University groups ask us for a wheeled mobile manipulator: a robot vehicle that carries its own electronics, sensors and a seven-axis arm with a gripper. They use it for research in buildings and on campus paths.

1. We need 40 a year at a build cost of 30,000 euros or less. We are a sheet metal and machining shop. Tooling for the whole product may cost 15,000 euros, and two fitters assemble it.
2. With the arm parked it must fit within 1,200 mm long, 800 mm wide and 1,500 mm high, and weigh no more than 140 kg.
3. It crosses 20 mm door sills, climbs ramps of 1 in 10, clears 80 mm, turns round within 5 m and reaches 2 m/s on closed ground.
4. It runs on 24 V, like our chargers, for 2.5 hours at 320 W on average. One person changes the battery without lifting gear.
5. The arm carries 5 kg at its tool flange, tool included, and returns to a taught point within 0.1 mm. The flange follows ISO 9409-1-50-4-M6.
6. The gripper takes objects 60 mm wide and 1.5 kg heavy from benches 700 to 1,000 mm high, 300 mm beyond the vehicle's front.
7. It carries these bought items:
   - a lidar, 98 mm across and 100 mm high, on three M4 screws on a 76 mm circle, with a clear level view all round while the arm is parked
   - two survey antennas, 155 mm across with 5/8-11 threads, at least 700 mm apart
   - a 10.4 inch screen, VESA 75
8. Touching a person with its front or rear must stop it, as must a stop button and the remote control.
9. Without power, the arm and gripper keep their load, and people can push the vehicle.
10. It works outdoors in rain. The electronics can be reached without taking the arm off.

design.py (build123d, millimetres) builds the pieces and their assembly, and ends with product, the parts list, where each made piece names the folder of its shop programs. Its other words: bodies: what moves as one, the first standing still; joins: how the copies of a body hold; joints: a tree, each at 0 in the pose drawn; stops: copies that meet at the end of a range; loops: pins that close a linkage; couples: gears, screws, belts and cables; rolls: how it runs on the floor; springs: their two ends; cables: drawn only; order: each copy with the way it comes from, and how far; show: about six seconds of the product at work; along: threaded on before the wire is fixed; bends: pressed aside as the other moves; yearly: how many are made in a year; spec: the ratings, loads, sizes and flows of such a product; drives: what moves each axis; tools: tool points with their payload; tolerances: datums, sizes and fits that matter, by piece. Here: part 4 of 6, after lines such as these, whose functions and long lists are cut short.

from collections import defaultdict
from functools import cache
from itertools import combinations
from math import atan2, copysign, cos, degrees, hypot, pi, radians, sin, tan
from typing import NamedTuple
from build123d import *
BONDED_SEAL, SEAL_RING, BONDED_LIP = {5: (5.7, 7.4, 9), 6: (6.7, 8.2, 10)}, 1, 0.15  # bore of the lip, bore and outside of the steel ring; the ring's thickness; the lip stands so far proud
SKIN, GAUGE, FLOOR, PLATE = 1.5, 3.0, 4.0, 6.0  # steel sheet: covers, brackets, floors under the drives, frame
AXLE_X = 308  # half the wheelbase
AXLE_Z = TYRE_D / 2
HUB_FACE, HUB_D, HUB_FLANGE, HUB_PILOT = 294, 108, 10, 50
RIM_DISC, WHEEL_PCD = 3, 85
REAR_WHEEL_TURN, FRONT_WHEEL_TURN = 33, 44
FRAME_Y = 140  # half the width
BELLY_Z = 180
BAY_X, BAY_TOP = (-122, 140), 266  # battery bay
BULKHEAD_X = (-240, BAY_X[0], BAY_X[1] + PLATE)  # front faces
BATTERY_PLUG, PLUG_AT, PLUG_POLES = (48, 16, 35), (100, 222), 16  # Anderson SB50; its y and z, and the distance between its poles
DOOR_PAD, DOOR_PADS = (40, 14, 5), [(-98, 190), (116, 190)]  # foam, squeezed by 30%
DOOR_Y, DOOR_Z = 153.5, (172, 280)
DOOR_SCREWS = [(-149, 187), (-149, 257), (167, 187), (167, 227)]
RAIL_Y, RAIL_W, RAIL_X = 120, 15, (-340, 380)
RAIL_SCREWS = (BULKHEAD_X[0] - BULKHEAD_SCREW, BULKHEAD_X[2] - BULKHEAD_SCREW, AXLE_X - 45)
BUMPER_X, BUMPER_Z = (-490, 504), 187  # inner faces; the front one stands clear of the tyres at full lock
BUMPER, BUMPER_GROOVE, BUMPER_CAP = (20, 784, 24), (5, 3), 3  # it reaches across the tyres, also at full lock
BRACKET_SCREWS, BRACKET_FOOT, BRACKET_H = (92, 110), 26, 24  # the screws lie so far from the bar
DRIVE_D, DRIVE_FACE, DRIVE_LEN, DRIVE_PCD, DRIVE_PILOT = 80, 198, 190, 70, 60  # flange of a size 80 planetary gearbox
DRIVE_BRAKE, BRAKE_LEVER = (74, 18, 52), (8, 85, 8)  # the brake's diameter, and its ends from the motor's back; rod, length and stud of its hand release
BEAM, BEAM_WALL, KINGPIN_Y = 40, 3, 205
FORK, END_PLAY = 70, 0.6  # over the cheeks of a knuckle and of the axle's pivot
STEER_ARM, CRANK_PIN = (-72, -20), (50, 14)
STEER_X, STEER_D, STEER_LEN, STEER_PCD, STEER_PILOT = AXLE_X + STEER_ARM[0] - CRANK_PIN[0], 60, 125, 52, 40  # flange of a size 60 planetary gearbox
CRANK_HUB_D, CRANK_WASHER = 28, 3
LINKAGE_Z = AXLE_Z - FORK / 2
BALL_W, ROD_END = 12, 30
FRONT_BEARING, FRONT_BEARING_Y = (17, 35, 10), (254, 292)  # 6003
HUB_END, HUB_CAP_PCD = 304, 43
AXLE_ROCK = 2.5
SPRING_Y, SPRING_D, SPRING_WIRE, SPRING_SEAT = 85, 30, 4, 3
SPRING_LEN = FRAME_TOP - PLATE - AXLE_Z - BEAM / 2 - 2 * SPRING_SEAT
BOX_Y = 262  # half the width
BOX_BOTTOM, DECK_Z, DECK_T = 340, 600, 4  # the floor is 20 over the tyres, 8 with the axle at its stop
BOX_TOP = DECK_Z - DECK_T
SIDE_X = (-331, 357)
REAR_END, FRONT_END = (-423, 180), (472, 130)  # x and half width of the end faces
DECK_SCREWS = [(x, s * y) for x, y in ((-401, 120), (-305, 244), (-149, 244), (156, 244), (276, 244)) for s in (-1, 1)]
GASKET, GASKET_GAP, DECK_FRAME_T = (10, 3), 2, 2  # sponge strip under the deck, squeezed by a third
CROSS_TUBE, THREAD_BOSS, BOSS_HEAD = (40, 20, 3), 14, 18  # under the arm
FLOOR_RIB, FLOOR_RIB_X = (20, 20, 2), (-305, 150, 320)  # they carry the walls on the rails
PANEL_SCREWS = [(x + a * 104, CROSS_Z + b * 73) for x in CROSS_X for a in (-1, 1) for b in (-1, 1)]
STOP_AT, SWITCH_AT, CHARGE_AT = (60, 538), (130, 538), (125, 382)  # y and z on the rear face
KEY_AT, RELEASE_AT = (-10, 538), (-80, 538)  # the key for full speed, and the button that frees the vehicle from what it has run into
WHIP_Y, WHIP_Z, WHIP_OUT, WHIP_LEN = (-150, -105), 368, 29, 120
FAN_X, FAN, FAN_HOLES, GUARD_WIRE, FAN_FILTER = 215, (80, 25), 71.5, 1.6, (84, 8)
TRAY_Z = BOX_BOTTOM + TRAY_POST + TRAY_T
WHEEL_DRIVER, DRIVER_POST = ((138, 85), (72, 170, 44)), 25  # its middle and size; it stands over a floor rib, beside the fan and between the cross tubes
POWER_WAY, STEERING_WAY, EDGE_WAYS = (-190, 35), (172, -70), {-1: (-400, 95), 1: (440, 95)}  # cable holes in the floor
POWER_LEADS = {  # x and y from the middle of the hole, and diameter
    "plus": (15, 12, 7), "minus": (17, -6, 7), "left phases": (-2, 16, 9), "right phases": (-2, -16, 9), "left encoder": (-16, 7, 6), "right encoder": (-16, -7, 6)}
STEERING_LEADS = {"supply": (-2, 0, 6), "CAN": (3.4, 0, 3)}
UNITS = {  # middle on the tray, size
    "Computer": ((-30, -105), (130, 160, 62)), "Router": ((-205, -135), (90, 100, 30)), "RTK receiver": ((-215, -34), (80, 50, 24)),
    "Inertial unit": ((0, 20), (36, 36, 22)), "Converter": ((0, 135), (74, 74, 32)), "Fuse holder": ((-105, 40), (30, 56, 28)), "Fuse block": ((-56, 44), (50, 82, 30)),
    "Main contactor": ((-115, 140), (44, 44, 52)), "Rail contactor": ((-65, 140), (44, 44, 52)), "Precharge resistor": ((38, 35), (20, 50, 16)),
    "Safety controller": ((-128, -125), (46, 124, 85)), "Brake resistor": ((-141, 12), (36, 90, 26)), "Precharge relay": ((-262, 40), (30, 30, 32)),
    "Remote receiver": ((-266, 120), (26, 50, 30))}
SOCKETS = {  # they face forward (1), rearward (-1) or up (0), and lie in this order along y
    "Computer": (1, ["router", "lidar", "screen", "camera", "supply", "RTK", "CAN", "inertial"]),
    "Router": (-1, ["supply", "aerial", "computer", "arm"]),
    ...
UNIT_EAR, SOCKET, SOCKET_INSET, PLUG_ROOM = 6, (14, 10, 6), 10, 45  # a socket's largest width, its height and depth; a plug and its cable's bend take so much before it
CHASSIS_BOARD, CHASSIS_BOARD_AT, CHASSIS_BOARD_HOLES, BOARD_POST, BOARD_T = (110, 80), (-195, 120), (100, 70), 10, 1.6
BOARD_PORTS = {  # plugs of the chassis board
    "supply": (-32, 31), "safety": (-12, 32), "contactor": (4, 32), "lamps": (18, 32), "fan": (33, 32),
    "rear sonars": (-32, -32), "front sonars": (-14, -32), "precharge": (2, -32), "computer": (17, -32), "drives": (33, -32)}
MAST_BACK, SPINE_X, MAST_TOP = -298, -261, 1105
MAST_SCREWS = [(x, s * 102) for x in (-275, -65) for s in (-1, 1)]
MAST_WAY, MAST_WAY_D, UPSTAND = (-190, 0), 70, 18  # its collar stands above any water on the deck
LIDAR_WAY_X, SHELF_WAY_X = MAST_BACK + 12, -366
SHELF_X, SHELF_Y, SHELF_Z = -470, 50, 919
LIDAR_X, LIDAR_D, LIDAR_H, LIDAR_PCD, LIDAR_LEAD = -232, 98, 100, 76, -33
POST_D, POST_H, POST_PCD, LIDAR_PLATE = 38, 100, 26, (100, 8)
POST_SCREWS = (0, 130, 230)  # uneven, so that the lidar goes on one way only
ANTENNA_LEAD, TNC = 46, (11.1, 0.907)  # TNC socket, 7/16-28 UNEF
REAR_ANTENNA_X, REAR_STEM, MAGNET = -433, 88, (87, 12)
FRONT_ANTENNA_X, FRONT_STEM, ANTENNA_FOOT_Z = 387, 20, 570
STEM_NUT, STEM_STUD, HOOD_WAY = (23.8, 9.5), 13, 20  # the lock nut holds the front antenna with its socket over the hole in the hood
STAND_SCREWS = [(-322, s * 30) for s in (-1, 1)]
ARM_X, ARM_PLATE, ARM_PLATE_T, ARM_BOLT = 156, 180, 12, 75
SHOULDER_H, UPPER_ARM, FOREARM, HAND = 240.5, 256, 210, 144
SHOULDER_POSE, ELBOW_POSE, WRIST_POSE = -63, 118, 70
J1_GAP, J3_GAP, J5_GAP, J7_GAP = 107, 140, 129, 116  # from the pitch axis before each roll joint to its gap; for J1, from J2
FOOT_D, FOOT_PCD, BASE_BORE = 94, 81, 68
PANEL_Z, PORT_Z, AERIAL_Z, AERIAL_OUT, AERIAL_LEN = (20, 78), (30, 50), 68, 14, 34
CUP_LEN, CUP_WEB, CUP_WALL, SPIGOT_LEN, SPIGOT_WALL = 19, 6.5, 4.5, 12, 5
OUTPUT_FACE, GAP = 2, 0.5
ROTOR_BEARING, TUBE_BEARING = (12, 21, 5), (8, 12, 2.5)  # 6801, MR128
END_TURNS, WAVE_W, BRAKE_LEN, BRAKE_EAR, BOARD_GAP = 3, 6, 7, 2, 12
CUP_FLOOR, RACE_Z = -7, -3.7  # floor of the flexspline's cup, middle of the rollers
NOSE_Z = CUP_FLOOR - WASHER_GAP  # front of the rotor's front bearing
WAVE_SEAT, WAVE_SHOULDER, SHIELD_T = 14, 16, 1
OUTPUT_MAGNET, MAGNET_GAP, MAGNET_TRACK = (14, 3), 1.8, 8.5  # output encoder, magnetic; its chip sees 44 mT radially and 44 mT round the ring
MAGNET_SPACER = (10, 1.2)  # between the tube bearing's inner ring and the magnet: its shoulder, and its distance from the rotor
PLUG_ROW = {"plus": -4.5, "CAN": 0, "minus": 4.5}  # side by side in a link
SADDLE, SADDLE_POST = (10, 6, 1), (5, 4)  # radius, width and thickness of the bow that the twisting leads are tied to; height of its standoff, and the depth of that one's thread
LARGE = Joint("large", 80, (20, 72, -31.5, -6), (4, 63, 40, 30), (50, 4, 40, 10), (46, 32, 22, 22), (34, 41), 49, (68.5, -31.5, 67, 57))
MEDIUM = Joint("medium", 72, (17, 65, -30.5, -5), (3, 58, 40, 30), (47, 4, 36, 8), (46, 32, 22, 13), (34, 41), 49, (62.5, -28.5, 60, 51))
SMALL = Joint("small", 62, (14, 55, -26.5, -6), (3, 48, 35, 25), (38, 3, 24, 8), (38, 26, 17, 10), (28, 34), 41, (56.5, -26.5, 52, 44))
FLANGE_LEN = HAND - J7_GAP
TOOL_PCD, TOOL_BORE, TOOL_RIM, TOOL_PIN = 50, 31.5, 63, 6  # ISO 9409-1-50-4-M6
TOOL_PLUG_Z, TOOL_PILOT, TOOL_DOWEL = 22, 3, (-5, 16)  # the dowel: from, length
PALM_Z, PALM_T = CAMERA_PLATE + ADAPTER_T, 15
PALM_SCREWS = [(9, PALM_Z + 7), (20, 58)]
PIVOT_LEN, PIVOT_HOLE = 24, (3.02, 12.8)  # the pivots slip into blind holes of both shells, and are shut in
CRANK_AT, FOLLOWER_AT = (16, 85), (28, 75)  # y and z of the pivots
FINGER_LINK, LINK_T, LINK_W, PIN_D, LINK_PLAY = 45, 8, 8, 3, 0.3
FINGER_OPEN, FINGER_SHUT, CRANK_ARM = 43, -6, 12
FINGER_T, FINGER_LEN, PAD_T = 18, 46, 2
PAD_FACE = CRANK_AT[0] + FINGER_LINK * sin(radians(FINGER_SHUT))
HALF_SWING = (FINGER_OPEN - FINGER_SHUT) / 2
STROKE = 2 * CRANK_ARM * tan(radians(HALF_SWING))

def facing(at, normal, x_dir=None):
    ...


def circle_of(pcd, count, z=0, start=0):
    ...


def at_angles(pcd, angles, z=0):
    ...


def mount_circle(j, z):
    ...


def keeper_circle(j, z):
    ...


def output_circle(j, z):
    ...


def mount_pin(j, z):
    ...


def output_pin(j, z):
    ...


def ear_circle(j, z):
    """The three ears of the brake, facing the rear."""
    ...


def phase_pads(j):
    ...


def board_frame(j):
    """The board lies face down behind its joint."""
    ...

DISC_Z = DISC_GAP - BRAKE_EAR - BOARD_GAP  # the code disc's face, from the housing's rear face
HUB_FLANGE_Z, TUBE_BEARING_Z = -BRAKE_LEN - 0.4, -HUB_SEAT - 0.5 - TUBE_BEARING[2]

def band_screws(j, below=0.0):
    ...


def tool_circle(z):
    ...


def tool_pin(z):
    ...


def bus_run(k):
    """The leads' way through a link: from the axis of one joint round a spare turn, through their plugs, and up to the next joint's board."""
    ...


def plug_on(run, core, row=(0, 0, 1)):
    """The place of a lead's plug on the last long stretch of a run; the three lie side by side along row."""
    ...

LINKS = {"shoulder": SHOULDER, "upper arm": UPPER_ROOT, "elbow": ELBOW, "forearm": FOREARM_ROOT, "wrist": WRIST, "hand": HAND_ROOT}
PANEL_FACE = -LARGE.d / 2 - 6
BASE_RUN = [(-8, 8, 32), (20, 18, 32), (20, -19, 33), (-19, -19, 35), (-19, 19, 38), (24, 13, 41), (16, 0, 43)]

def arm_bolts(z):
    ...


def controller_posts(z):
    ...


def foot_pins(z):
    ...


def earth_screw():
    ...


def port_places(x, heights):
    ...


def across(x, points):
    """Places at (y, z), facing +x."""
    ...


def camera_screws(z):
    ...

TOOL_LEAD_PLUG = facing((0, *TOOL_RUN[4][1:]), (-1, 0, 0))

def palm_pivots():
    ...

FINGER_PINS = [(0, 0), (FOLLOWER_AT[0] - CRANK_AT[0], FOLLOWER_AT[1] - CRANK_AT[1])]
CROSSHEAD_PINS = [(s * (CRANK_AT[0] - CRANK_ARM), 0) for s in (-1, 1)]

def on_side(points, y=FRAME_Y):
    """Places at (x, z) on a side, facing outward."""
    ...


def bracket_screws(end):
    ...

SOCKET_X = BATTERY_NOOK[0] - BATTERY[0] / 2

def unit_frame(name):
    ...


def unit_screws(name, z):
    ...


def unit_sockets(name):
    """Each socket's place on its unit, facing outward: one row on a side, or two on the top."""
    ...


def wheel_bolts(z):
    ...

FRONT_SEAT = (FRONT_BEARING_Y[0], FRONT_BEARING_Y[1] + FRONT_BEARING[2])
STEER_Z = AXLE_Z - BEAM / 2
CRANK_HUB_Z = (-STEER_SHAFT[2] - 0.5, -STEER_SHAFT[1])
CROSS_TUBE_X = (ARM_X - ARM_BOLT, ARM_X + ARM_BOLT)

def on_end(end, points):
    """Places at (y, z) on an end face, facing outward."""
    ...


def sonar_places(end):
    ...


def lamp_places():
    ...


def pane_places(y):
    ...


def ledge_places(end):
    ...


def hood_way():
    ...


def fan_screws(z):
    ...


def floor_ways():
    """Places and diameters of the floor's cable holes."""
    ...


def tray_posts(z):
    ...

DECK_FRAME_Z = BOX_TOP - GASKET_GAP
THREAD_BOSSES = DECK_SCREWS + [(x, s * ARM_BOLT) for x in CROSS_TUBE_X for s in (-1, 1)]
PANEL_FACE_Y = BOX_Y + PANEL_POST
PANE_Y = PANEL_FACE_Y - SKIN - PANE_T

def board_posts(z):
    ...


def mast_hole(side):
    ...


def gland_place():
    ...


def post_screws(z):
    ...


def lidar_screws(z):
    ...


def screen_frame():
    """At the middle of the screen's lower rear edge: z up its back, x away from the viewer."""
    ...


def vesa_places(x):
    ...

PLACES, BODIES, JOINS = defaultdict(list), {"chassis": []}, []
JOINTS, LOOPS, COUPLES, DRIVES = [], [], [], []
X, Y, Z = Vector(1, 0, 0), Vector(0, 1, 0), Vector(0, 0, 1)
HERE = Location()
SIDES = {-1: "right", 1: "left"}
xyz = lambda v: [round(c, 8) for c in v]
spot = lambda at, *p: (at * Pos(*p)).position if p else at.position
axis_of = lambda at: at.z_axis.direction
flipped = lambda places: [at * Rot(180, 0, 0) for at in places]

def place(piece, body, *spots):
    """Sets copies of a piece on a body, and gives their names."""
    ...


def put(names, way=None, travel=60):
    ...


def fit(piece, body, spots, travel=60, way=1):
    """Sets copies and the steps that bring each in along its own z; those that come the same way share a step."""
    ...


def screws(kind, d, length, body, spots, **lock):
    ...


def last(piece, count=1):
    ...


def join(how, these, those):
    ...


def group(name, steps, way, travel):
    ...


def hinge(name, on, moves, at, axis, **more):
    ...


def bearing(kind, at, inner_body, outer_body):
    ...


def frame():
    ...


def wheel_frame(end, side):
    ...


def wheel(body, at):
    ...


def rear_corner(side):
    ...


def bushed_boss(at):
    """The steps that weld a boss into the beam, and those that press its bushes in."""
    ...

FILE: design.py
def kingpin(at, body):
    return fit("Shoulder screw", body, [at * Pos(0, 0, FORK / 2)], FORK + 20) + fit("Lock nut M10", body, flipped([at * Pos(0, 0, -FORK / 2)]), 20)


def front_corner(side):
    at, name = wheel_frame(1, side), SIDES[side]
    out, turned, pin = axis_of(at), at * Rot(0, 0, FRONT_WHEEL_TURN), Pos(AXLE_X, side * KINGPIN_Y, AXLE_Z)
    knuckle, rod, body = f"{name} knuckle", f"{name} tie rod", f"{name} front wheel"
    fork, stub = place(f"Knuckle {name}", knuckle, pin), place("Stub axle", knuckle, at)
    join("weld", fork, stub)
    steps = group(knuckle, put(fork) + put(stub, out, 20), out, 60) + kingpin(pin, knuckle)
    z = LINKAGE_Z - BALL_W / 2
    inner, outer = Pos(STEER_X + CRANK_PIN[0], side * CRANK_PIN[1], z), Pos(AXLE_X + STEER_ARM[0], side * (KINGPIN_Y + STEER_ARM[1]), z)
    eyes = [inner * Rot(0, 0, 90 - 90 * side), outer * Rot(0, 0, 90 + 90 * side)]
    link = put(place("Tie rod", rod, facing((spot(inner) + spot(outer)) / 2, out)))
    link += fit("Thin nut M6", rod, [eye * Pos(0, ROD_END + 3, 0) * Rot(90, 0, 0) for eye in eyes], 20)
    for eye, carrier, way in zip(eyes, ("steering crank", knuckle), (-out, out)):
        link += put(place("Rod end", rod, eye) + place("Rod end ball", carrier, eye), way, 20)
    steps += group(rod, link, -Z, 40)
    for eye, carrier in ((inner, "steering crank"), (outer, knuckle)):
        steps += screws("Cap", 6, 20, carrier, flipped([eye * Pos(0, 0, -BALL_W / 2)]))
    hub = place("Front hub", body, turned)
    first, second = (bearing(6003, at * Pos(0, 0, y), knuckle, body) for y in FRONT_BEARING_Y)
    join("press", hub, [first[1], second[1]])
    steps += group(body + " hub", put(hub) + put(first, out, 55) + fit("Bearing spacer", knuckle, [at], 45) + put(second, out, 20), out, 80)
    steps += fit("Washer M12", knuckle, [at * Pos(0, 0, FRONT_SEAT[1])], 25) + fit("Lock nut M12", knuckle, [at * Pos(0, 0, FRONT_SEAT[1] + 2.5)], 25)
    steps += fit("Front hub cap", body, [turned], 30) + screws("Button", 3, 10, body, [turned * p for p in circle_of(HUB_CAP_PCD, 4, HUB_END + 4, 15)])
    hinge(knuckle, "front axle", knuckle, spot(pin), Z)
    hinge(rod, "steering crank", rod, spot(inner), Z)
    hinge(body, knuckle, body, spot(at, 0, 0, FRONT_SEAT[0]), Y)
    LOOPS.append({"between": [rod, knuckle], "at": xyz(spot(outer)), "axis": xyz(Z)})
    return steps, wheel(body, turned) + fit("Wheel bolt with thread lock", body, [turned * p for p in wheel_bolts(HUB_FACE + RIM_DISC)], 20)


SPRING_FEET = [Pos(AXLE_X, s * SPRING_Y, AXLE_Z + BEAM / 2) for s in (-1, 1)]


def front_axle():
    middle, motor = Pos(AXLE_X, 0, AXLE_Z), Pos(STEER_X, 0, STEER_Z)
    pivot = middle * Rot(0, 90, 0)
    hinge("axle rock", "chassis", "front axle", spot(middle), X, range=[-AXLE_ROCK, AXLE_ROCK])
    hinge("steering", "front axle", "steering crank", spot(motor), Z, range=[-32, 32])
    beam, bracket = place("Axle beam", "front axle", middle), place("Steering bracket", "front axle", HERE)
    join("weld", beam, bracket)
    bosses = [bushed_boss(at) for at in (pivot, middle * Pos(0, -KINGPIN_Y, 0), middle * Pos(0, KINGPIN_Y, 0))]
    steps = put(beam) + [s for weld, _ in bosses for s in weld] + put(bracket, -Z, 20) + [s for _, bushes in bosses for s in bushes]
    servo = place("Steering gear motor", "front axle", motor) + place("Steering gear motor shaft", "steering crank", motor)
    DRIVES.append({"joint": "steering", "by": servo, "rated": 25, "peak": 50, "speed": 90})
    steps += put(servo, Z, 45) + screws("Button", 5, 12, "front axle", flipped([motor * p for p in circle_of(STEER_PCD, 4, -FLOOR, 45)]))
    hub, crank = place("Crank hub", "steering crank", motor), place("Steering crank", "steering crank", Pos(STEER_X, 0, LINKAGE_Z))
    join("weld", hub, crank)
    under = motor * Pos(0, 0, CRANK_HUB_Z[0]) * Rot(180, 0, 0)
    steps += group("steering crank", put(hub) + put(crank, Z, 15), -Z, 40) + fit("Crank washer", "steering crank", [under], 10) + screws("Button", 5, 12, "steering crank", [under * Pos(0, 0, CRANK_WASHER)])
    corners = [front_corner(side) for side in SIDES]
    steps += [s for corner, _ in corners for s in corner] + fit("Spring seat", "front axle", SPRING_FEET, 15)
    springs = fit("Spring seat", "chassis", flipped([at * Pos(0, 0, SPRING_LEN + 2 * SPRING_SEAT) for at in SPRING_FEET]), 120)
    springs += fit("Axle spring", "chassis", [at * Pos(0, 0, SPRING_SEAT) for at in SPRING_FEET], 120, -1)
    return springs + group("front axle", steps, -Z, 140) + kingpin(pivot, "chassis"), [s for _, wheels in corners for s in wheels]


def bumper(end):
    at = Pos(BUMPER_X[end > 0], 0, BUMPER_Z) * Rot(0, 0, 90 - 90 * end)
    brackets = [at * turn * Pos(0, FRAME_Y, 0) for turn in (HERE, Rot(180, 0, 0))]
    bar, edge = place("Bumper bar", "chassis", at), place("Safety edge", "chassis", at)
    join("glue", bar, edge)
    steps = put(bar) + put(edge, X * end, 20)
    for side in SIDES:
        steps += put(place("Bumper cap", "chassis", at * Pos(0, side * (BUMPER[1] + BUMPER_CAP) / 2, 0)), Y * (side * end), 10)
        join("glue", last("Bumper cap"), bar + edge)
    steps += put(place("Bumper bracket", "chassis", *brackets), X * -end, 20)
    steps += screws("Cap", 6, 20, "chassis", [b * facing((-PLATE, -BRACKET_FOOT, 0), -X) for b in brackets])
    return group(f"bumper {end}", steps, X * end, 140) + screws("Button", 6, 12, "chassis", [p for s in SIDES for p in on_side(bracket_screws(end), s * (FRAME_Y + PLATE))])


def battery():
    at = Pos(sum(BAY_X) / 2, 0, BELLY_Z)
    steps = put(place("Battery", "chassis", at) + place("Battery plug", "chassis", at), Y, 320)  # the plug is pushed home by hand once the pack is in
    for side, name in SIDES.items():
        door = place(f"Battery door {name}", "chassis", HERE)
        pads = fit("Door pad", "chassis", flipped(on_side(DOOR_PADS, side * (DOOR_Y - SKIN))), 15)
        join("glue", door, last("Door pad", 2))
        steps += group(f"{name} door", put(door) + pads, Y * side, 30) + screws("Button", 5, 8, "chassis", on_side(DOOR_SCREWS, side * (FRAME_Y + SKIN)))
    return steps


# ---------------------------------------------------------------- box and mast
def panel_part(piece, nut, at, back=115, onward=(Z * 260,), insert=None):
    """The fitting goes in from outside, and its nut through the open top or bottom."""
    steps = put(place(piece, "chassis", at) + (place(insert, "chassis", at) if insert else []), axis_of(at), 55)
    return steps + [{"put": place(nut, "chassis", *flipped([at * Pos(0, 0, -SKIN)])), "path": [xyz(move) for move in (axis_of(at) * -back, *onward)]}]


def pressed_in(piece, spots, into, travel, way=1):
    steps = fit(piece, "chassis", spots, travel, way)
    join("press", last(piece, len(spots)), into)
    return steps

def box():
    tub, frame = place("Box tub", "chassis", HERE), place("Deck frame", "chassis", Pos(0, 0, DECK_FRAME_Z))
    tubes = place("Cross tube", "chassis", *[Pos(x, 0, DECK_FRAME_Z - DECK_FRAME_T - CROSS_TUBE[1] / 2) for x in CROSS_TUBE_X])
    ribs = place("Floor rib", "chassis", *[Pos(x, 0, BOX_BOTTOM + SKIN + FLOOR_RIB[1] / 2) for x in FLOOR_RIB_X])
    bosses = place("Thread boss", "chassis", *[Pos(x, y, BOX_TOP) for x, y in THREAD_BOSSES])
    join("weld", tub + frame, tubes)
    join("weld", tub, ribs + frame)
    join("weld", frame, bosses)
    join("weld", tubes[:1], bosses[-4:-2])
    join("weld", tubes[1:], bosses[-2:])
    steps = put(tub) + put(ribs[:1], -X, 140) + put(ribs[1:], X, 340) + pressed_in("Standoff M4x22", [p for s in SIDES for p in on_side(PANEL_SCREWS, s * (BOX_Y - SKIN))], tub, 25, -1)
    steps += pressed_in("Standoff M4x12", tray_posts(BOX_BOTTOM), tub, 15, -1) + pressed_in("Standoff M4x25", unit_screws("Wheel driver", -DRIVER_POST), tub, 28, -1)
    steps += put(tubes, Z, 30) + put(frame, Z, 10) + put(bosses, Z, 30)
    for end, name, top in ((-1, "Rear", "Rear upper end"), (1, "Front", "Hood")):
        lower, liner, upper = (place(piece, "chassis", HERE) for piece in (f"{name} lower end", f"{name} groove liner", top))
        join("weld", tub, lower + liner + upper)
        join("weld", liner, lower + upper)
        join("weld", frame, upper)
        steps += put(lower, X * end + Z * 0.3, 130) + put(liner, X * end + Z * 0.3, 130) + put(upper, X * end * 0.3 + Z, 130)
    foot = place("Antenna foot", "chassis", HERE)
    join("weld", foot, ["Hood-1"])
    steps += group("antenna foot", put(foot) + pressed_in("Clinch nut M6", flipped([Pos(FRONT_ANTENNA_X, 0, ANTENNA_FOOT_Z - GAUGE)]), foot, 10), Z, 30)
    steps += fit("Blind grommet", "chassis", ledge_places(-1) + ledge_places(1), 6)
    steps += fit("Deck gasket", "chassis", [Pos(0, 0, DECK_FRAME_Z)], 10) + fit("Boss seal", "chassis", [Pos(ARM_X, 0, 0) * at for at in arm_bolts(DECK_FRAME_Z)], 10)
    join("glue", last("Deck gasket") + last("Boss seal", 4), frame)
    for (at, _), name in zip(floor_ways(), ("power", "steering", "edge", "edge")):
        steps += fit(f"Grommet {name}", "chassis", [at], 6)
    for at in sonar_places(-1) + sonar_places(1):
        steps += panel_part("Ultrasonic probe", "Panel nut M20", at, 115 if spot(at).X < 0 else 310)
    for at in lamp_places():
        steps += panel_part("Signal lamp", "Panel nut M22", at, 25, [X * -235, Z * 150])
    stop, switch, charge, key, release = on_end(-1, [STOP_AT, SWITCH_AT, CHARGE_AT, KEY_AT, RELEASE_AT])
    steps += panel_part("Speed key switch", "Panel nut M22", key) + panel_part("Release button", "Panel nut M22", release)
    steps += panel_part("Emergency stop button", "Panel nut M22", stop) + panel_part("Main switch", "Panel nut M22", switch) + panel_part("Charging socket", "Panel nut M20", charge)
    for at in on_end(-1, [(y, WHIP_Z) for y in WHIP_Y]):
        steps += panel_part("Whip aerial", "Panel nut M8", at, 100)
    at, top = Pos(FAN_X, 0, BOX_BOTTOM + SKIN), BOX_BOTTOM + SKIN + FAN[1]
    fan = put(place("Fan", "chassis", at)) + fit("Fan guard", "chassis", [Pos(FAN_X, 0, top)], 10) + screws("Button", 4, 10, "chassis", fan_screws(top + GUARD_WIRE))
    steps += [{"group": "fan", "steps": fan}, {"put": ["@fan"], "path": [[0, 0, 60], [-250, 0, 0], [0, 0, 220]]}] + fit("Fan filter", "chassis", flipped([Pos(FAN_X, 0, BOX_BOTTOM)]), 10)
    steps += screws("Button", 4, 16, "chassis", flipped(fan_screws(BOX_BOTTOM - FAN_FILTER[1])), lock="nylon patch")
    return (fit("Rail", "chassis", [Pos(0, s * RAIL_Y, 0) for s in SIDES]) + group("box", steps, Z, 80)
            + screws("Cap", 6, 70, "chassis", [Pos(x, s * RAIL_Y, BOX_BOTTOM + SKIN) for x in RAIL_SCREWS for s in SIDES]))


def electronics():
    fasten = lambda name: screws("Cap", 4, 8, "chassis", unit_screws(name, 2), lock="nylon patch")
    driver = fit("Wheel driver", "chassis", [unit_frame("Wheel driver")], 240) + fasten("Wheel driver")
    steps = put(place("Electronics tray", "chassis", HERE))
    for name in UNITS:
        steps += fit(name, "chassis", [unit_frame(name)]) + fasten(name)
    steps += fit("Spacer M3x10", "chassis", board_posts(TRAY_Z), 10) + fit("Chassis board", "chassis", [Pos(*CHASSIS_BOARD_AT, TRAY_Z + BOARD_POST)], 20)
    steps += screws("Cap", 3, 6, "chassis", board_posts(TRAY_Z + BOARD_POST + BOARD_T))
    return driver + group("electronics", steps, Z, 280) + screws("Cap", 4, 12, "chassis", tray_posts(TRAY_Z))


def antenna(stem, at, length, plug_path, nut=False):
    top = at * Pos(0, 0, length)
    steps = fit(stem, "chassis", [at], 15) + (fit("Antenna lock nut", "chassis", [top * Pos(0, 0, -STEM_NUT[1])], 25) if nut else [])
    steps += put([n for piece in ("Antenna base", "Antenna rim", "Radome") for n in place(piece, "chassis", top)], Z, 20)
    return steps + [{"put": place("Antenna plug", "chassis", top * Pos(ANTENNA_LEAD, 0, 8)), "path": plug_path}]


def sealed_screws(kind, d, length, points):
    """Up through the deck, each with a bonded seal under its head."""
    seats, steps = flipped([Pos(x, y, BOX_TOP) for x, y in points]), []
    for at in seats:
        steps += put(place(f"Bonded seal M{d} ring", "chassis", at) + place(f"Bonded seal M{d} lip", "chassis", at), -Z, 10)
    return steps + screws(kind, d, length, "chassis", [at * Pos(0, 0, SEAL_RING) for at in seats])


def mast():
    foot, core, plinth, cap, shelf = (place(piece, "chassis", HERE) for piece in ("Mast foot", "Mast core", "Mast plinth", "Mast cap", "Antenna shelf"))
    right, left = (place(f"Mast half {name}", "chassis", HERE) for name in SIDES.values())
    join("weld", right + left, foot + core + plinth + cap + shelf)
    join("weld", right, left)
    join("weld", plinth, core + foot)
    doubler = place("Lidar doubler", "chassis", HERE)
    join("weld", cap, doubler)
    steps = put(foot) + pressed_in("Clinch nut M6", [Pos(x, y, DECK_Z + GAUGE) for x, y in MAST_SCREWS], foot, 10) + put(right, -Y, 60) + put(left, Y, 60) + put(core, X, 220) + put(plinth, X, 240)
    steps += group("mast cap", put(cap) + put(doubler, -Z, 45), X * 0.5 + Z, 60) + put(shelf, -X, 20)
    steps += panel_part("Cable gland", "Panel nut M32", gland_place(), onward=[Z * -80], insert="Cable gland insert")
    for name, at in (("screen", mast_hole(1)), ("mast", mast_hole(-1)), ("lidar", Pos(LIDAR_WAY_X, 0, MAST_TOP)), ("shelf", Pos(SHELF_WAY_X, 0, SHELF_Z))):
        steps += fit(f"Grommet {name}", "chassis", [at], 6)
    post = Pos(LIDAR_X, 0, MAST_TOP)
    plate = post * Pos(0, 0, POST_H)
    unit = plate * Pos(0, 0, LIDAR_PLATE[1])
    lidar = put(place("Lidar post", "chassis", post)) + fit("Lidar plate", "chassis", [plate], 20) + screws("Sunk", 4, 16, "chassis", [unit * p for p in at_angles(POST_PCD, POST_SCREWS, -0.3)])
    lidar += put([n for piece in ("Lidar base", "Lidar window", "Lidar lid") for n in place(piece, "chassis", unit)], Z, 20) + screws("Cap", 4, 14, "chassis", [plate * p for p in lidar_screws(0)])
    steps += group("lidar", lidar, Z, 30) + screws("Cap", 4, 12, "chassis", flipped(post_screws(MAST_TOP - SKIN - GAUGE)))
    stand = put(place("Screen stand", "chassis", HERE)) + pressed_in("Clinch nut M5", [Pos(x, y, DECK_Z + GAUGE) for x, y in STAND_SCREWS], last("Screen stand"), 10)
    stand += put(place("Screen", "chassis", screen_frame()), -X, 30) + screws("Button", 4, 8, "chassis", [screen_frame() * p for p in vesa_places(GAUGE)], lock="nylon patch")
    deck = put(place("Deck", "chassis", HERE)) + fit("Deck collar", "chassis", [Pos(*MAST_WAY, DECK_Z)], 10)
    deck += fit("Sealing patch", "chassis", flipped([Pos(ARM_X, 0, 0) * at for at in foot_pins(BOX_TOP)]), 10)
    join("glue", last("Deck collar") + last("Sealing patch", 2), last("Deck"))
    deck += group("mast", steps, Z, 30) + sealed_screws("Cap", 6, 16, MAST_SCREWS)
    deck += group("screen", stand, -X, 80) + sealed_screws("Button", 5, 12, STAND_SCREWS)
    base = Pos(REAR_ANTENNA_X, 0, SHELF_Z)
    steps = fit("Grommet hood", "chassis", [hood_way()], 6)
    steps += antenna("Antenna stem short", Pos(FRONT_ANTENNA_X, 0, ANTENNA_FOOT_Z) * Rot(0, 0, 180), FRONT_STEM, [[0, 0, -35], [-190, 0, 0], [0, 0, 120]], nut=True)
    steps += group("deck", deck, Z, 40) + screws("Button", 6, 12, "chassis", [Pos(x, y, DECK_Z) for x, y in DECK_SCREWS]) + fit("Magnetic base", "chassis", [base], 20)
    join("magnet", last("Magnetic base"), shelf)
    return steps + antenna("Antenna stem long", base * Pos(0, 0, MAGNET[1]), REAR_STEM, [[0, 0, -20], [0, -120, 0]])


def side_panels():
    steps = []
    for side, name in SIDES.items():
        steps += fit("Window seal", "chassis", pane_places(side * BOX_Y), 20) + fit("Light pane", "chassis", pane_places(side * PANE_Y), 20)
        join("glue", last("Window seal", 2), ["Box tub-1"])
        steps += put(place(f"Side panel {name}", "chassis", HERE), Y * side, 40) + screws("Button", 4, 10, "chassis", on_side(PANEL_SCREWS, side * PANEL_FACE_Y), lock="nylon patch")
    return steps


# ---------------------------------------------------------------- arm; each frame has z along its link
ARM_FOOT = Pos(ARM_X, 0, DECK_Z + ARM_PLATE_T)
AT_SHOULDER = ARM_FOOT * Pos(0, 0, SHOULDER_H)
UPPER = AT_SHOULDER * Rot(0, SHOULDER_POSE, 0)
AT_ELBOW = UPPER * Pos(0, 0, UPPER_ARM)
FORE = AT_ELBOW * Rot(0, ELBOW_POSE, 0)
AT_WRIST = FORE * Pos(0, 0, FOREARM)
LAST = AT_WRIST * Rot(0, WRIST_POSE, 0)
TOOL = LAST * Pos(0, 0, HAND) * Rot(0, 0, 180)
# Rated and peak N m, degrees a second. Rated is the reducer's, and its motor gives that at 75% efficiency.
# At 0.056, 0.045 and 0.045 N m an ampere that takes 12.4, 9.2 and 3.0 A, and the peaks 19.5, 16.0 and 8.3 A, which the boards measure in the phases and hold as their limit.
# At full speed the back EMF is 17.7 V. With 0.25, 0.31 and 1.0 ohm in winding, bridge and leads, rated torque at full speed takes 20.7 of the 24 V.
# The brakes slip at 70, 45 and 22 N m at the joint: over rated, so that they hold the load, and under peak, so that they spare the reducer.
RATING = {"large": (52, 82, 180), "medium": (31, 54, 225), "small": (10, 28, 225)}
GEAR_RATIO = 100
CARTRIDGES, LINK_FRAMES = {}, {}


def cartridge(name, j, at, turned, on, moves):
    """Builds a joint aside and screws it into its link. turned: its frame as the output stands.
    The four presses come while the shaft's other end is bare, to stand on the anvil. The output's dowel is pressed while the reducer's cup is empty, and an anvil reaches its floor.
    The encoders' zeros are stored with the two dowels in line. The housing's face is wetted with flange sealant."""
    rotor, out, sized = name + " rotor", axis_of(at), lambda piece: f"{piece} {j.name}"
    along = lambda z: at * Pos(0, 0, z)
    CARTRIDGES[name] = (j, at, on, moves)
    housing, stator = place(sized("Joint housing"), on, at), place(sized("Stator"), on, at)
    shaft, magnets = place(sized("Rotor shaft"), rotor, at), place(sized("Magnet ring"), rotor, at)
    front, rear = bearing(6801, along(NOSE_Z - ROTOR_BEARING[2]), rotor, moves), bearing(6801, along(j.floor - ROTOR_BEARING[2]), rotor, on)
    spline, flexspline, wave = place(sized("Circular spline"), on, at), place(sized("Flexspline"), moves, turned), place(sized("Wave generator"), rotor, at)
    brake, hub = place(sized("Brake"), on, along(j.rear)) + place(sized("Brake disc"), rotor, along(j.rear)), place("Rotor hub", rotor, along(j.rear))
    steps = put(housing) + fit("Dowel 3x14", on, [at * mount_pin(j, j.seam - 4.5)], 45) + put(stator, out, 70)
    steps += group(rotor, put(shaft) + put(magnets, out, 60) + put(rear, -out, 20), out, 80) + fit(sized("Grease shield"), on, [along(j.gear[2] - SHIELD_T)], 35)
    steps += put(wave, out, 35) + put(front, out, 20) + put(brake, -out, 20) + fit("Spacer M2.5x12", on, [at * p for p in ear_circle(j, j.rear - BRAKE_EAR)], 12) + put(hub, -out, 20)
    steps += fit("Wave washer", moves, [along(CUP_FLOOR) * Rot(180, 0, 0)], 10, -1)
    steps += group(name + " reducer", put(spline + flexspline) + fit("Dowel 3x8", moves, [turned * output_pin(j, OUTPUT_FACE - 4)], 10), out, 35)
    steps += screws("Cap", j.mount[0], j.mount[3], on, [at * p for p in keeper_circle(j, j.gear[3])]) + fit(sized("Cable tube"), moves, [at], 90)
    support = bearing("MR128", along(j.rear + TUBE_BEARING_Z), moves, rotor)
    steps += put(support, -out, 15) + fit("Magnet spacer", moves, [along(j.rear + TUBE_BEARING_Z - MAGNET_SPACER[1])], 10, -1)
    steps += fit("Code disc", rotor, [along(j.rear + DISC_Z)], 10, -1) + fit("Output encoder ring", moves, [along(j.board_z + MAGNET_GAP)], 15, -1)
    size, face, (third, *posts) = "small" if j is SMALL else "large", at * board_frame(j), [at * p for p in ear_circle(j, j.board_z - BOARD_T)]
    board = put(place(f"Joint board {size}", on, face)) + fit(f"Phase plug {size}", on, [face * Pos(x, y, 0) for x, y in phase_pads(j)], 10, -1)
    join("solder", last(f"Phase plug {size}", 3), last(f"Joint board {size}"))
    steps += group(name + " board", board, -out, 15) + screws("Cap", 2.5, 6, on, posts) + fit("Spacer M2.5x5", on, [third], 10)
    steps += fit(f"Lead saddle {size}", on, [face * Pos(0, 0, BOARD_T + SADDLE_POST[0])], 10) + screws("Cap", 2.5, 4, on, [third * Pos(0, 0, SADDLE_POST[0] + SADDLE[2])])
    tube = last(sized("Cable tube"))
    join("glue", stator + rear[1:], housing)
    join("glue", magnets, shaft)
    join("glue", last("Output encoder ring") + flexspline, tube)
    join("glue", support[1:] + last("Code disc"), hub)
    join("press", shaft, front[:1] + rear[:1] + wave + hub)
    join("press", last("Dowel 3x14"), housing)
    join("press", last("Dowel 3x8"), flexspline)
    hinge(rotor, on, rotor, spot(along(j.stack[1])), out)
    COUPLES.append({"follows": rotor, "drive": name, "ratio": -GEAR_RATIO, "between": wave + flexspline, "unit": True})
    rated, peak, speed = RATING[j.name]
    DRIVES.append({"joint": name, "by": stator + magnets, "rated": rated, "peak": peak, "speed": speed, "brake": True})
    steps = group(name, steps, out, 70) + screws("Cap", j.mount[0], j.mount[2], on, [at * p for p in mount_circle(j, j.gear[3])])
    return steps + fit(sized("Gap seal"), on, [at], 15)


def fasten_output(j, body, at, piece):
    """Screws a piece to the reducer, and lines its cable hole."""
    steps = screws("Cap", j.output[1], 12, body, [at * p for p in output_circle(j, CUP_WEB)]) + fit("Cable bush", body, [at], 10)
    join("press", last("Cable bush"), last(piece))
    return steps


def plugs(body, frame, run, row=Z):
    """The plugs of the three leads in a link."""
    return [name for core in PLUG_ROW for name in place("Signal plug" if core == "CAN" else "Bus plug", body, frame * plug_on(run, core, row))]


def band(j, body, at):
    return [{"put": place(f"Screw band {j.name}", body, at), "in_place": "opened"}]  # an endless band, stretched and slid along the arm into its groove


# The ranges are the arm's own; on the vehicle the controller also keeps it clear of mast, deck and cables.
def roll_joint(name, j, at, on, moves, link, link_at):
    hinge(name, on, moves, spot(at), axis_of(at), range=[-178, 178])
    steps = cartridge(name, j, at, at, on, moves) + fit(f"Output cup {j.name}", moves, [at], 20) + fasten_output(j, moves, at, f"Output cup {j.name}")
    LINK_FRAMES[moves] = link_at * Rot(0, 90, 0)
    steps += put(plugs(moves, LINK_FRAMES[moves], bus_run(LINKS[moves])), axis_of(at), 20)
    steps += put(place(link, moves, LINK_FRAMES[moves]), axis_of(at), 25) + screws("Sunk", 3, 8, moves, [at * p for p in band_screws(j, 0.25)])
    return steps + band(j, moves, at)


def pitch_joint(name, j, before, after, on, moves, link, limit, pose):
    half, gap, _, _ = j.barrel
    at, turned = (f * Pos(0, gap, 0) * Rot(90, 0, 0) for f in (before, after))
    hinge(name, on, moves, spot(at), Y, range=[-limit - pose, limit - pose])
    ear = LINK_FRAMES[moves] = after * Rot(0, -90, 0)
    steps = cartridge(name, j, at, turned, on, moves) + put(place(link, moves, ear), -Y, 110) + fasten_output(j, moves, turned, link)
    steps += [{"put": plugs(moves, ear, bus_run(LINKS[moves])), "path": [xyz(axis_of(ear) * 9), xyz(Y * -30)]}]
    for body, side in ((on, 1), (moves, -1)):
        cap, ring = (place(f"{piece} {j.name}", body, before * facing((0, side * half, 0), Y * side)) for piece in ("Joint cap", "Cap O-ring"))
        join("press", ring, cap + [n for n in BODIES[body] if " link-" in n])
        steps += group(f"{name} cap {SIDES[side]}", put(cap) + [{"put": ring, "in_place": "opened"}], Y * side, 15)  # the ring is stretched over the spigot
    return steps


def gripper():
    """Built on the bench, where its finger pins are pressed. It goes onto the adapter's tongue with its two screws a turn slack, and all four then nip the tongue."""
    ahead, up = axis_of(TOOL), TOOL.x_axis.direction
    in_plane = lambda x, y, z: TOOL * facing((x, y, z), X, Y)
    shells = place("Gripper shell", "tool", TOOL * Rot(0, 0, 180), TOOL)
    head = TOOL * Pos(0, 0, CRANK_AT[1] + STROKE / 2)
    crosshead = place("Crosshead", "crosshead", head)
    servo = place("Linear servo", "tool", TOOL) + place("Linear servo rod", "crosshead", head * Pos(0, 0, -12))
    slider = put(crosshead) + fit("Dowel 3x16", "crosshead", [head * p for p in across(-8, CROSSHEAD_PINS)], 20) + put(servo, -ahead, 15)
    join("press", last("Dowel 3x16", 2), crosshead)
    JOINTS.append({"name": "gripper", "type": "slide", "on": "tool", "moves": "crosshead", "at": xyz(spot(head)), "axis": xyz(ahead), "range": [-STROKE, 0]})
    # 300 N at 11 mm/s is 3.3 W; through gears of 85% and a screw of 40% that takes the motor's 10 W, for the one second of a stroke. It holds without current.
    DRIVES.append({"joint": "gripper", "by": servo, "rated": 300, "peak": 400, "speed": 11})
    for side, name in SIDES.items():
        half, crank, link, finger = TOOL * Rot(0, 0, 90 - 90 * side), f"{name} crank", f"{name} finger link", f"{name} finger"
        inner, outer = (half * facing((-LINK_T / 2, y, z), X, Y) * Rot(0, 0, -FINGER_OPEN) for y, z in (CRANK_AT, FOLLOWER_AT))
        tip = half * Pos(0, CRANK_AT[0] + FINGER_LINK * sin(radians(FINGER_OPEN)), CRANK_AT[1] + FINGER_LINK * cos(radians(FINGER_OPEN)))
        jaw, pad = place("Finger", finger, tip), place("Finger pad", finger, tip * facing((0, PAD_T - PAD_FACE, FINGER_LEN - 14.5), -Y, X))
        join("glue", jaw, pad)
        back = -inner.y_axis.direction
        steps = put(jaw) + put(pad, -half.y_axis.direction, 10) + put(place("Finger crank", crank, inner), back, 25) + put(place("Finger link", link, outer), back, 25)
        steps += fit("Dowel 3x16", finger, [tip * p for p in across(-8, FINGER_PINS)], 20)
        join("press", last("Dowel 3x16", 2), jaw)
        slot = (inner * Rot(0, 0, 180 + FINGER_OPEN - HALF_SWING)).x_axis.direction
        slider += group(finger, steps, -slot, 30)
        hinge(crank, "tool", crank, spot(half, 0, *CRANK_AT), up)
        hinge(link, "tool", link, spot(half, 0, *FOLLOWER_AT), up)
        hinge(finger, crank, finger, spot(tip), up)
        LOOPS.append({"between": [link, finger], "at": xyz(spot(tip, 0, *FINGER_PINS[1])), "axis": xyz(up)})
        LOOPS.append({"between": [crank, "crosshead"], "type": "slot", "at": xyz(spot(head, 0, side * CROSSHEAD_PINS[1][0], 0)), "axis": xyz(up), "along": xyz(slot)})
    through_tongue, on_bench = ([half * at for half in (TOOL, TOOL * Rot(0, 0, 180)) for at in across(PALM_T - 3.5, [screw])] for screw in PALM_SCREWS)
    bench = put(shells[:1]) + fit("Dowel 3x24", "tool", [TOOL * p for p in across(-PIVOT_LEN / 2, palm_pivots())], 25)
    bench += group("gripper works", slider, up, 30) + put(shells[1:], up, 20) + screws("Cap", 3, 25, "tool", on_bench)
    upper, lower = screws("Cap", 3, 25, "tool", through_tongue)
    return group("gripper", bench, ahead, 20) + [upper, {"put": lower["put"], "path": [xyz(-up * 40), xyz(Y * 150)]}]


def arm():
    plate, roll = Pos(ARM_X, 0, DECK_Z), lambda frame, z: frame * Pos(0, 0, z)
    steps = put(place("Arm plate", "chassis", plate)) + pressed_in("Dowel 4x20", [plate * p for p in foot_pins(0.5 - DECK_T)], last("Arm plate"), 20)
    steps += fit("Spacer M4x10", "chassis", [ARM_FOOT * p for p in controller_posts(0)], 10)
    steps += fit("Arm controller", "chassis", [roll(ARM_FOOT, 10)], 20) + screws("Cap", 4, 10, "chassis", [ARM_FOOT * p for p in controller_posts(14)])
    steps += fit("Arm base", "chassis", [ARM_FOOT], 40) + screws("Sunk", 6, 20, "chassis", flipped([plate * p for p in circle_of(FOOT_PCD, 6, 0.3, 30)]))
    steps += put(place("Port panel", "chassis", ARM_FOOT), -X, 20) + screws("Button", 4, 6, "chassis", [ARM_FOOT * p for p in earth_screw()])
    for piece, at in zip(("Arm power plug", "Arm network plug"), port_places(PANEL_FACE, PORT_Z)):
        steps += fit(piece, "chassis", [ARM_FOOT * at], 20)
    steps += [{"put": plugs("chassis", ARM_FOOT, BASE_RUN, -Y), "path": [[0, -16, 0], [0, 0, 80]]}]
    steps += fit("Arm aerial", "chassis", [ARM_FOOT * p for p in port_places(PANEL_FACE, [AERIAL_Z])], 20)
    steps += roll_joint("J1", LARGE, roll(AT_SHOULDER, -J1_GAP), "chassis", "shoulder", "Shoulder link", AT_SHOULDER)
    steps += pitch_joint("J2", LARGE, AT_SHOULDER, UPPER, "shoulder", "upper arm", "Upper arm link", 130, SHOULDER_POSE)
    steps += roll_joint("J3", MEDIUM, roll(UPPER, J3_GAP), "upper arm", "elbow", "Elbow link", AT_ELBOW)
    steps += pitch_joint("J4", MEDIUM, AT_ELBOW, FORE, "elbow", "forearm", "Forearm link", 135, ELBOW_POSE)
    steps += roll_joint("J5", SMALL, roll(FORE, J5_GAP), "forearm", "wrist", "Wrist link", AT_WRIST)
    steps += pitch_joint("J6", SMALL, AT_WRIST, LAST, "wrist", "hand", "Hand link", 128, WRIST_POSE)
    at, flange = roll(LAST, J7_GAP), roll(TOOL, -FLANGE_LEN)
    hinge("J7", "hand", "tool", spot(at), axis_of(at), range=[-360, 360])
    steps += cartridge("J7", SMALL, at, flange, "hand", "tool") + fit("Tool flange", "tool", [flange], 20) + fasten_output(SMALL, "tool", flange, "Tool flange") + band(SMALL, "tool", flange)
    steps += fit("Tool plug", "tool", [flange * facing((-TOOL_RIM / 2, 0, TOOL_PLUG_Z), -X, Z)], 15) + put(place("Signal plug", "tool", TOOL * TOOL_LEAD_PLUG), axis_of(TOOL), 20)
    adapter = put(place("Gripper adapter", "tool", TOOL)) + fit("Diamond pin", "tool", [TOOL * tool_pin(TOOL_DOWEL[0])], 20, -1)
    join("press", last("Diamond pin"), last("Gripper adapter"))
    steps += fit("Camera bracket", "tool", [TOOL], 20) + group("adapter", adapter, axis_of(TOOL), 20) + screws("Cap", 6, 20, "tool", [TOOL * p for p in tool_circle(PALM_Z - 6.5)])
    steps += gripper() + fit("Depth camera", "tool", [TOOL], 20) + screws("Cap", 3, 8, "tool", [TOOL * p for p in camera_screws(0)])
    return group("arm", steps, Z, 40) + screws("Button", 6, 25, "chassis", [plate * p for p in arm_bolts(ARM_PLATE_T)])


ORDER = frame()
AXLE_STEPS, FRONT_WHEEL_STEPS = front_axle()
ORDER += AXLE_STEPS + bumper(-1) + bumper(1) + battery() + rear_corner(-1) + rear_corner(1) + FRONT_WHEEL_STEPS + box() + electronics() + mast() + arm() + side_panels()


# ================================================================ wiring
# Rails
#   24 V battery, 40 Ah -> plug -> 60 A fuse -> main switch -> main contactor, and by the fuse block chassis board and safety controller (3 A fuse) and converter (7.5 A)
#     the safety controller has a lead of its own, and feeds the coils, the wheel brakes and the remote's receiver
#   24 V drives, behind main and rail contactor in series -> wheel driver (40 A), and by the fuse block steering gear motor (7.5 A fuse) and arm (20 A)
#     the rail charges from the main contactor through a 5 A fuse, the precharge relay and 1.5 ohms, to 94% or more with the drives' 16 W of logic on it
#     the chassis board closes the rail contactor when it measures 90% of the battery's volts, and opens the relay then, or after 0.5 s without that
#     above 30 V the wheel driver's chopper puts the rail on the brake resistor (1.5 ohms, 600 W; the vehicle at full speed holds 390 J)
#   arm: 1.5 mm2 FEP cores from board to board, 20 A; the arm controller keeps the sum at 18 A, about what J2 and J4 take at rated torque and full speed
#     tool: 3 A fuse on the last joint's board
#   charging socket -> fuse block (15 A) -> 60 A fuse, ahead of the main switch
#   return: battery -> wheel driver -> bar of the fuse block; each cable from that block has both poles. The frame carries no current
#   12 V, 10 A, from the converter -> computer (3 A, and from it screen, lidar, camera, inertial unit), router (0.5 A), RTK receiver (0.3 A)
# Stop, category 1
#   both contacts of the emergency stop, both safety edges and the stop contact of the remote's receiver are wired to the safety controller; no software of the vehicle lies between
#     the receiver's stop contact opens on the remote's stop button, and when the link is lost while the remote is in use
#     its second contact, in the same cable, is closed only while the link stands and the remote's hold-to-run button is held
#   at once: its first output drops the stop inputs of wheel driver and arm controller, which brake on their motors and set the brakes at rest
#   after 1 s: its second output drops the coils of both contactors and the precharge relay, the wheel driver's safe torque off and the feed of the wheel brakes
#     so each of the two ways to the rail has two breaks, and the arm's brakes close with the rail
#   it starts again only on a reset, and only if the mirror contacts show both contactors and the relay open
# Speed near people
#   the safety controller holds the wheel driver's safely limited speed at 0.15 m/s, from which the vehicle stops within the edge's travel; more than that trips the stop
#   the key switch lifts the limit, for runs on ground fenced off from others; the edges are no protection then
#     with the key turned the vehicle moves only while the hold-to-run contact is closed, and letting go of the button trips the stop
# Freeing the vehicle
#   while the release button is held, the safety controller mutes a pressed edge and lets the vehicle creep away from it at 0.1 m/s; the stop button still acts
#   without power, a lever on each wheel motor latches its brake open; the wheel driver doesn't start while the lever's switch is open
# Drivers and inputs
#   wheel motors, their brakes and encoders: wheel driver, two cables to each motor; CAN from the chassis board
#   steering: driver and encoder in the gear motor; supply from the fuse block, CAN from the wheel driver
#   arm joints: the board on each joint drives its motor and brake and reads both encoders; motor and brake plug into its underside
#     its bus leads are soldered in on the bench, and end in plugs slim enough for the cable tube: a socket on the live plus, a pin on the live minus, and a keyed plug for CAN
#     they are threaded one after the other and joined behind a cap or a screw band, so a board comes off without a soldering iron
#   gripper: driver in the servo, on the same bus through the tool plug; its screw locks itself, so it keeps its hold without power
#   CAN ends in 120 ohms at computer and steering gear motor, and at arm controller and J7, whose solder bridge is closed
#   ultrasonic probes (RS485), lamps and fan: chassis board, which the computer reaches by CAN; its plugs differ, but for those on one bus
#   remote: its receiver sends the sticks' commands by a short CAN stub to the chassis board
#   arm controller and lidar: Ethernet; antennas: coaxial cables to RTK receiver, router and the remote's receiver
CABLES = []
RED, FLEX, GREY = "red rubber", "black rubber", "grey rubber"


def stops_of(route):
    """A route's points, each with the body last named before it."""
    body, stops = "chassis", []
    for item in route:
        if isinstance(item, str):
            body = item
        else:
            stops.append((body, Vector(item)))
    return stops


def cable(d, *route, finish=FLEX):
    """Straight runs, with bends of a little over three diameters' radius between them."""
    stops = stops_of(route)
    points = [p for _, p in stops]
    ways = [(b - a).normalized() for a, b in zip(points, points[1:])]
    through = [(stops[0][0], points[0], ways[0])]
    for (body, corner), before, after in zip(stops[1:], ways, ways[1:]):
        leg = 3.1 * d * tan(radians(before.get_angle(after) / 2))
        through += [(body, corner - before * leg, before), (body, corner + after * leg, after)] if leg > 0.5 else [(body, corner, after)]
    through.append((stops[-1][0], points[-1], ways[-1]))
    CABLES.append({"d": d, "finish": finish, "through": [[body, xyz(p), xyz(way)] for body, p, way in through]})


def loose_end(*route):
    """Continues the last cable in a smooth curve."""
    through = CABLES[-1]["through"]
    stops = [("", Vector(through[-1][1]))] + stops_of(route)
    for (_, before), (body, here), (_, after) in zip(stops, stops[1:], stops[2:] + stops[-1:]):
        through.append([body, xyz(here), xyz((after - before).normalized())])


def risen(start, z):
    """From a terminal, or from a socket and the end of its plug, up to the height z."""
    points = start if isinstance(start, list) else [start]
    return [*points, (*points[-1][:2], z)]


def over(start, z, end):
    """Up, across at the height z, and down."""
    return risen(start, z) + risen(end, z)[::-1]


def port(unit, name):
    """The floor of a unit's socket; on a side, also the point where its cable turns up."""
    at = unit_frame(unit) * unit_sockets(unit)[name]
    return [tuple(spot(at, 0, 0, z)) for z in [-SOCKET[2]] + [PLUG_ROOM] * abs(SOCKETS[unit][0])]


def terminal(unit, u=0, v=0):
    (x, y), size = UNITS[unit]
    return (x + u, y + v, TRAY_Z + size[2])


def fuse(k, out=1):
    return terminal("Fuse block", 17 * out, 30 - 12 * k)


def board_plug(name, u=0):
    x, y = BOARD_PORTS[name]
    return (CHASSIS_BOARD_AT[0] + x + u, CHASSIS_BOARD_AT[1] + y, TRAY_Z + BOARD_POST + BOARD_T)


def to_end(start, z, end):
    """Up, across, and level into the tail of a fitting on an end face."""
    turn = copysign(1, end[0]) * -35 + SIDE_X[end[0] > 0]
    return [*risen(start, z), (turn - copysign(25, end[0]), end[1], z), (turn, *end[1:]), end]

def chassis_wiring():
    below = lambda lead, z: (POWER_WAY[0] + POWER_LEADS[lead][0], POWER_WAY[1] + POWER_LEADS[lead][1], z)
    pole = lambda sign: (sum(BAY_X) / 2 + SOCKET_X - BATTERY_PLUG[0], PLUG_AT[0], PLUG_AT[1] + sign * PLUG_POLES / 2)
    switch = lambda v, w=0: (REAR_END[0] + 50, SWITCH_AT[0] + v, SWITCH_AT[1] + w)
    driver, safety, computer = (lambda name, unit=unit: port(unit, name) for unit in ("Wheel driver", "Safety controller", "Computer"))
    relay = lambda u, v: terminal("Precharge relay", u, v)
    cable(7, pole(1), (-165, *pole(1)[1:]), *over(below("plus", pole(1)[2]), 430, terminal("Fuse holder", 0, -16)), finish=RED)
    cable(7, *to_end(terminal("Fuse holder", -5, 16), 500, switch(-5)), finish=RED)
    cable(7, *to_end(terminal("Main contactor", -10, 10), 515, switch(5)), finish=RED)
    cable(7, *over(terminal("Main contactor", 8, 10), 435, terminal("Rail contactor", 10, 10)), finish=RED)
    cable(7, *over(terminal("Rail contactor", -10, -2), 470, driver("rail")), finish=RED)
    cable(7, pole(-1), (-160, *pole(-1)[1:]), *over(below("minus", pole(-1)[2]), 480, driver("minus")))
    cable(7, *over(driver("return"), 458, terminal("Fuse block", 0, -34)))
    cable(6, *over(driver("resistor"), 450, terminal("Brake resistor", 0, -30)))
    for start, z, end in ((terminal("Main contactor", 8, 0), 440, fuse(5, -1)), (fuse(5), 412, relay(-8, -8)), (relay(-8, 8), 418, terminal("Precharge resistor", 0, -18)),
                          (terminal("Precharge resistor", 0, 18), 428, terminal("Rail contactor", -10, 10))):
        cable(3, *over(start, z, end), finish=RED)
    cable(4, *over(terminal("Fuse holder", 6, 18), 410, fuse(2, -1)), finish=RED)
    cable(5, *to_end(fuse(2), 419, (REAR_END[0] + 22, *CHARGE_AT)))
    cable(4, *over(terminal("Main contactor", -10, 0), 434, fuse(0.5, -1)), finish=RED)
    cable(4, *over(fuse(1), 427, board_plug("supply")))
    cable(4, *over(fuse(1, 0.5), 506, safety("supply")))
    cable(4, *over(fuse(0), 415, terminal("Converter", -28, 10)))
    cable(6, *over(terminal("Rail contactor", -2, -8), 446, fuse(3.5, -1)), finish=RED)
    cable(3, *over(board_plug("contactor"), 425, terminal("Rail contactor", -16, -15)), finish=GREY)
    cable(3, *over(board_plug("precharge"), 405, relay(8, 8)), finish=GREY)
    for name, at in (("stop button", STOP_AT), ("key", KEY_AT), ("release", RELEASE_AT)):
        cable(4, *to_end(safety(name), at[1], (REAR_END[0] + 45, *at)), finish=GREY)
    for d, name, z, end in ((5, "driver", 500, driver("stop")), (4, "board", 484, board_plug("safety")), (4, "main contactor", 472, terminal("Main contactor", 12, -15)),
                            (3, "rail contactor", 478, terminal("Rail contactor", 14, -15)), (3, "relay", 464, relay(8, -8)), (2, "arm", 460, fuse(3, 1.3))):  # the last joins the arm's cable
        cable(d, *over(safety(name), z, end), finish=GREY)
    for unit, v, z in (("Computer", -25, 450), ("Router", -12, 510), ("RTK receiver", 0, 504)):
        cable(4, *over(terminal("Converter", 28, v), z, port(unit, "supply")))
    cable(4, *over(board_plug("drives"), 443, driver("CAN in")), finish=GREY)
    for d, start, z, name in ((4, board_plug("computer"), 460, "CAN"), (5, port("Router", "computer"), 516, "router"), (4, port("RTK receiver", "computer"), 454, "RTK"), (3, terminal("Inertial unit"), 430, "inertial")):
        cable(d, *over(start, z, computer(name)), finish=GREY)
    cable(3, *over(board_plug("fan"), 480, (FAN_X, FAN[0] / 2 + 14, BOX_BOTTOM + 14)), (FAN_X, FAN[0] / 2, BOX_BOTTOM + 14))
    for (u, _, d), start, z in zip(STEERING_LEADS.values(), (fuse(4), driver("CAN out")), (446, 438)):
        cable(d, *over(start, z, (STEERING_WAY[0] + u, STEERING_WAY[1], 300)), "front axle", (STEER_X + u, 0, 300), (STEER_X + u, 0, STEER_Z + STEER_LEN))
    for side, name in SIDES.items():
        for lead, z, low, y, r in ((f"{name} phases", 488, 222, 76, DRIVE_D / 2), (f"{name} encoder", 476, 234, 45, DRIVE_BRAKE[0] / 2)):  # the encoder's cable has the brake's cores too
            cable(POWER_LEADS[lead][2], *over(driver(lead), z, below(lead, low)), *[(below(lead, low)[0] - 12, -y, low)] * (side < 0),
                  (BULKHEAD_X[0] - 22, side * y, 216), (-AXLE_X + r * cos(radians(47)), side * y, AXLE_Z + r * sin(radians(47))))
        for end, name in ((-1, "rear sonars"), (1, "front sonars")):
            cable(3, *to_end(board_plug(name, 2 * side), (400 if end < 0 else 470) + 2 * side, tuple(spot(sonar_places(end)[side > 0], 0, 0, -18))))
        lamp = lamp_places()[side > 0]
        cable(3, board_plug("lamps", 2 * side), (*board_plug("lamps", 2 * side)[:2], 500 + 2 * side), spot(lamp, 0, 0, -52), spot(lamp, 0, 0, -16))
    for end, name in ((-1, "rear edge"), (1, "front edge")):
        (x, y), tip, top = EDGE_WAYS[end], BUMPER_X[end > 0] + end * (BUMPER[0] + 8), BUMPER_Z + BUMPER[2] / 2
        cable(3, *to_end(safety(name), 486 + 8 * end, (x, y, 400)), (x, y, top + 10), (tip, y, top + 10), (tip, y, top))
    for y, unit in zip(WHIP_Y, ("Router", "Remote receiver")):
        cable(3, *port(unit, "aerial"), (REAR_END[0] + 50, y, WHIP_Z), (REAR_END[0] + 9, y, WHIP_Z))
    cable(3, *over(port("Remote receiver", "safety"), 492, safety("remote")), finish=GREY)
    cable(3, *over(port("Remote receiver", "CAN"), 410, board_plug("computer", -4)), finish=GREY)
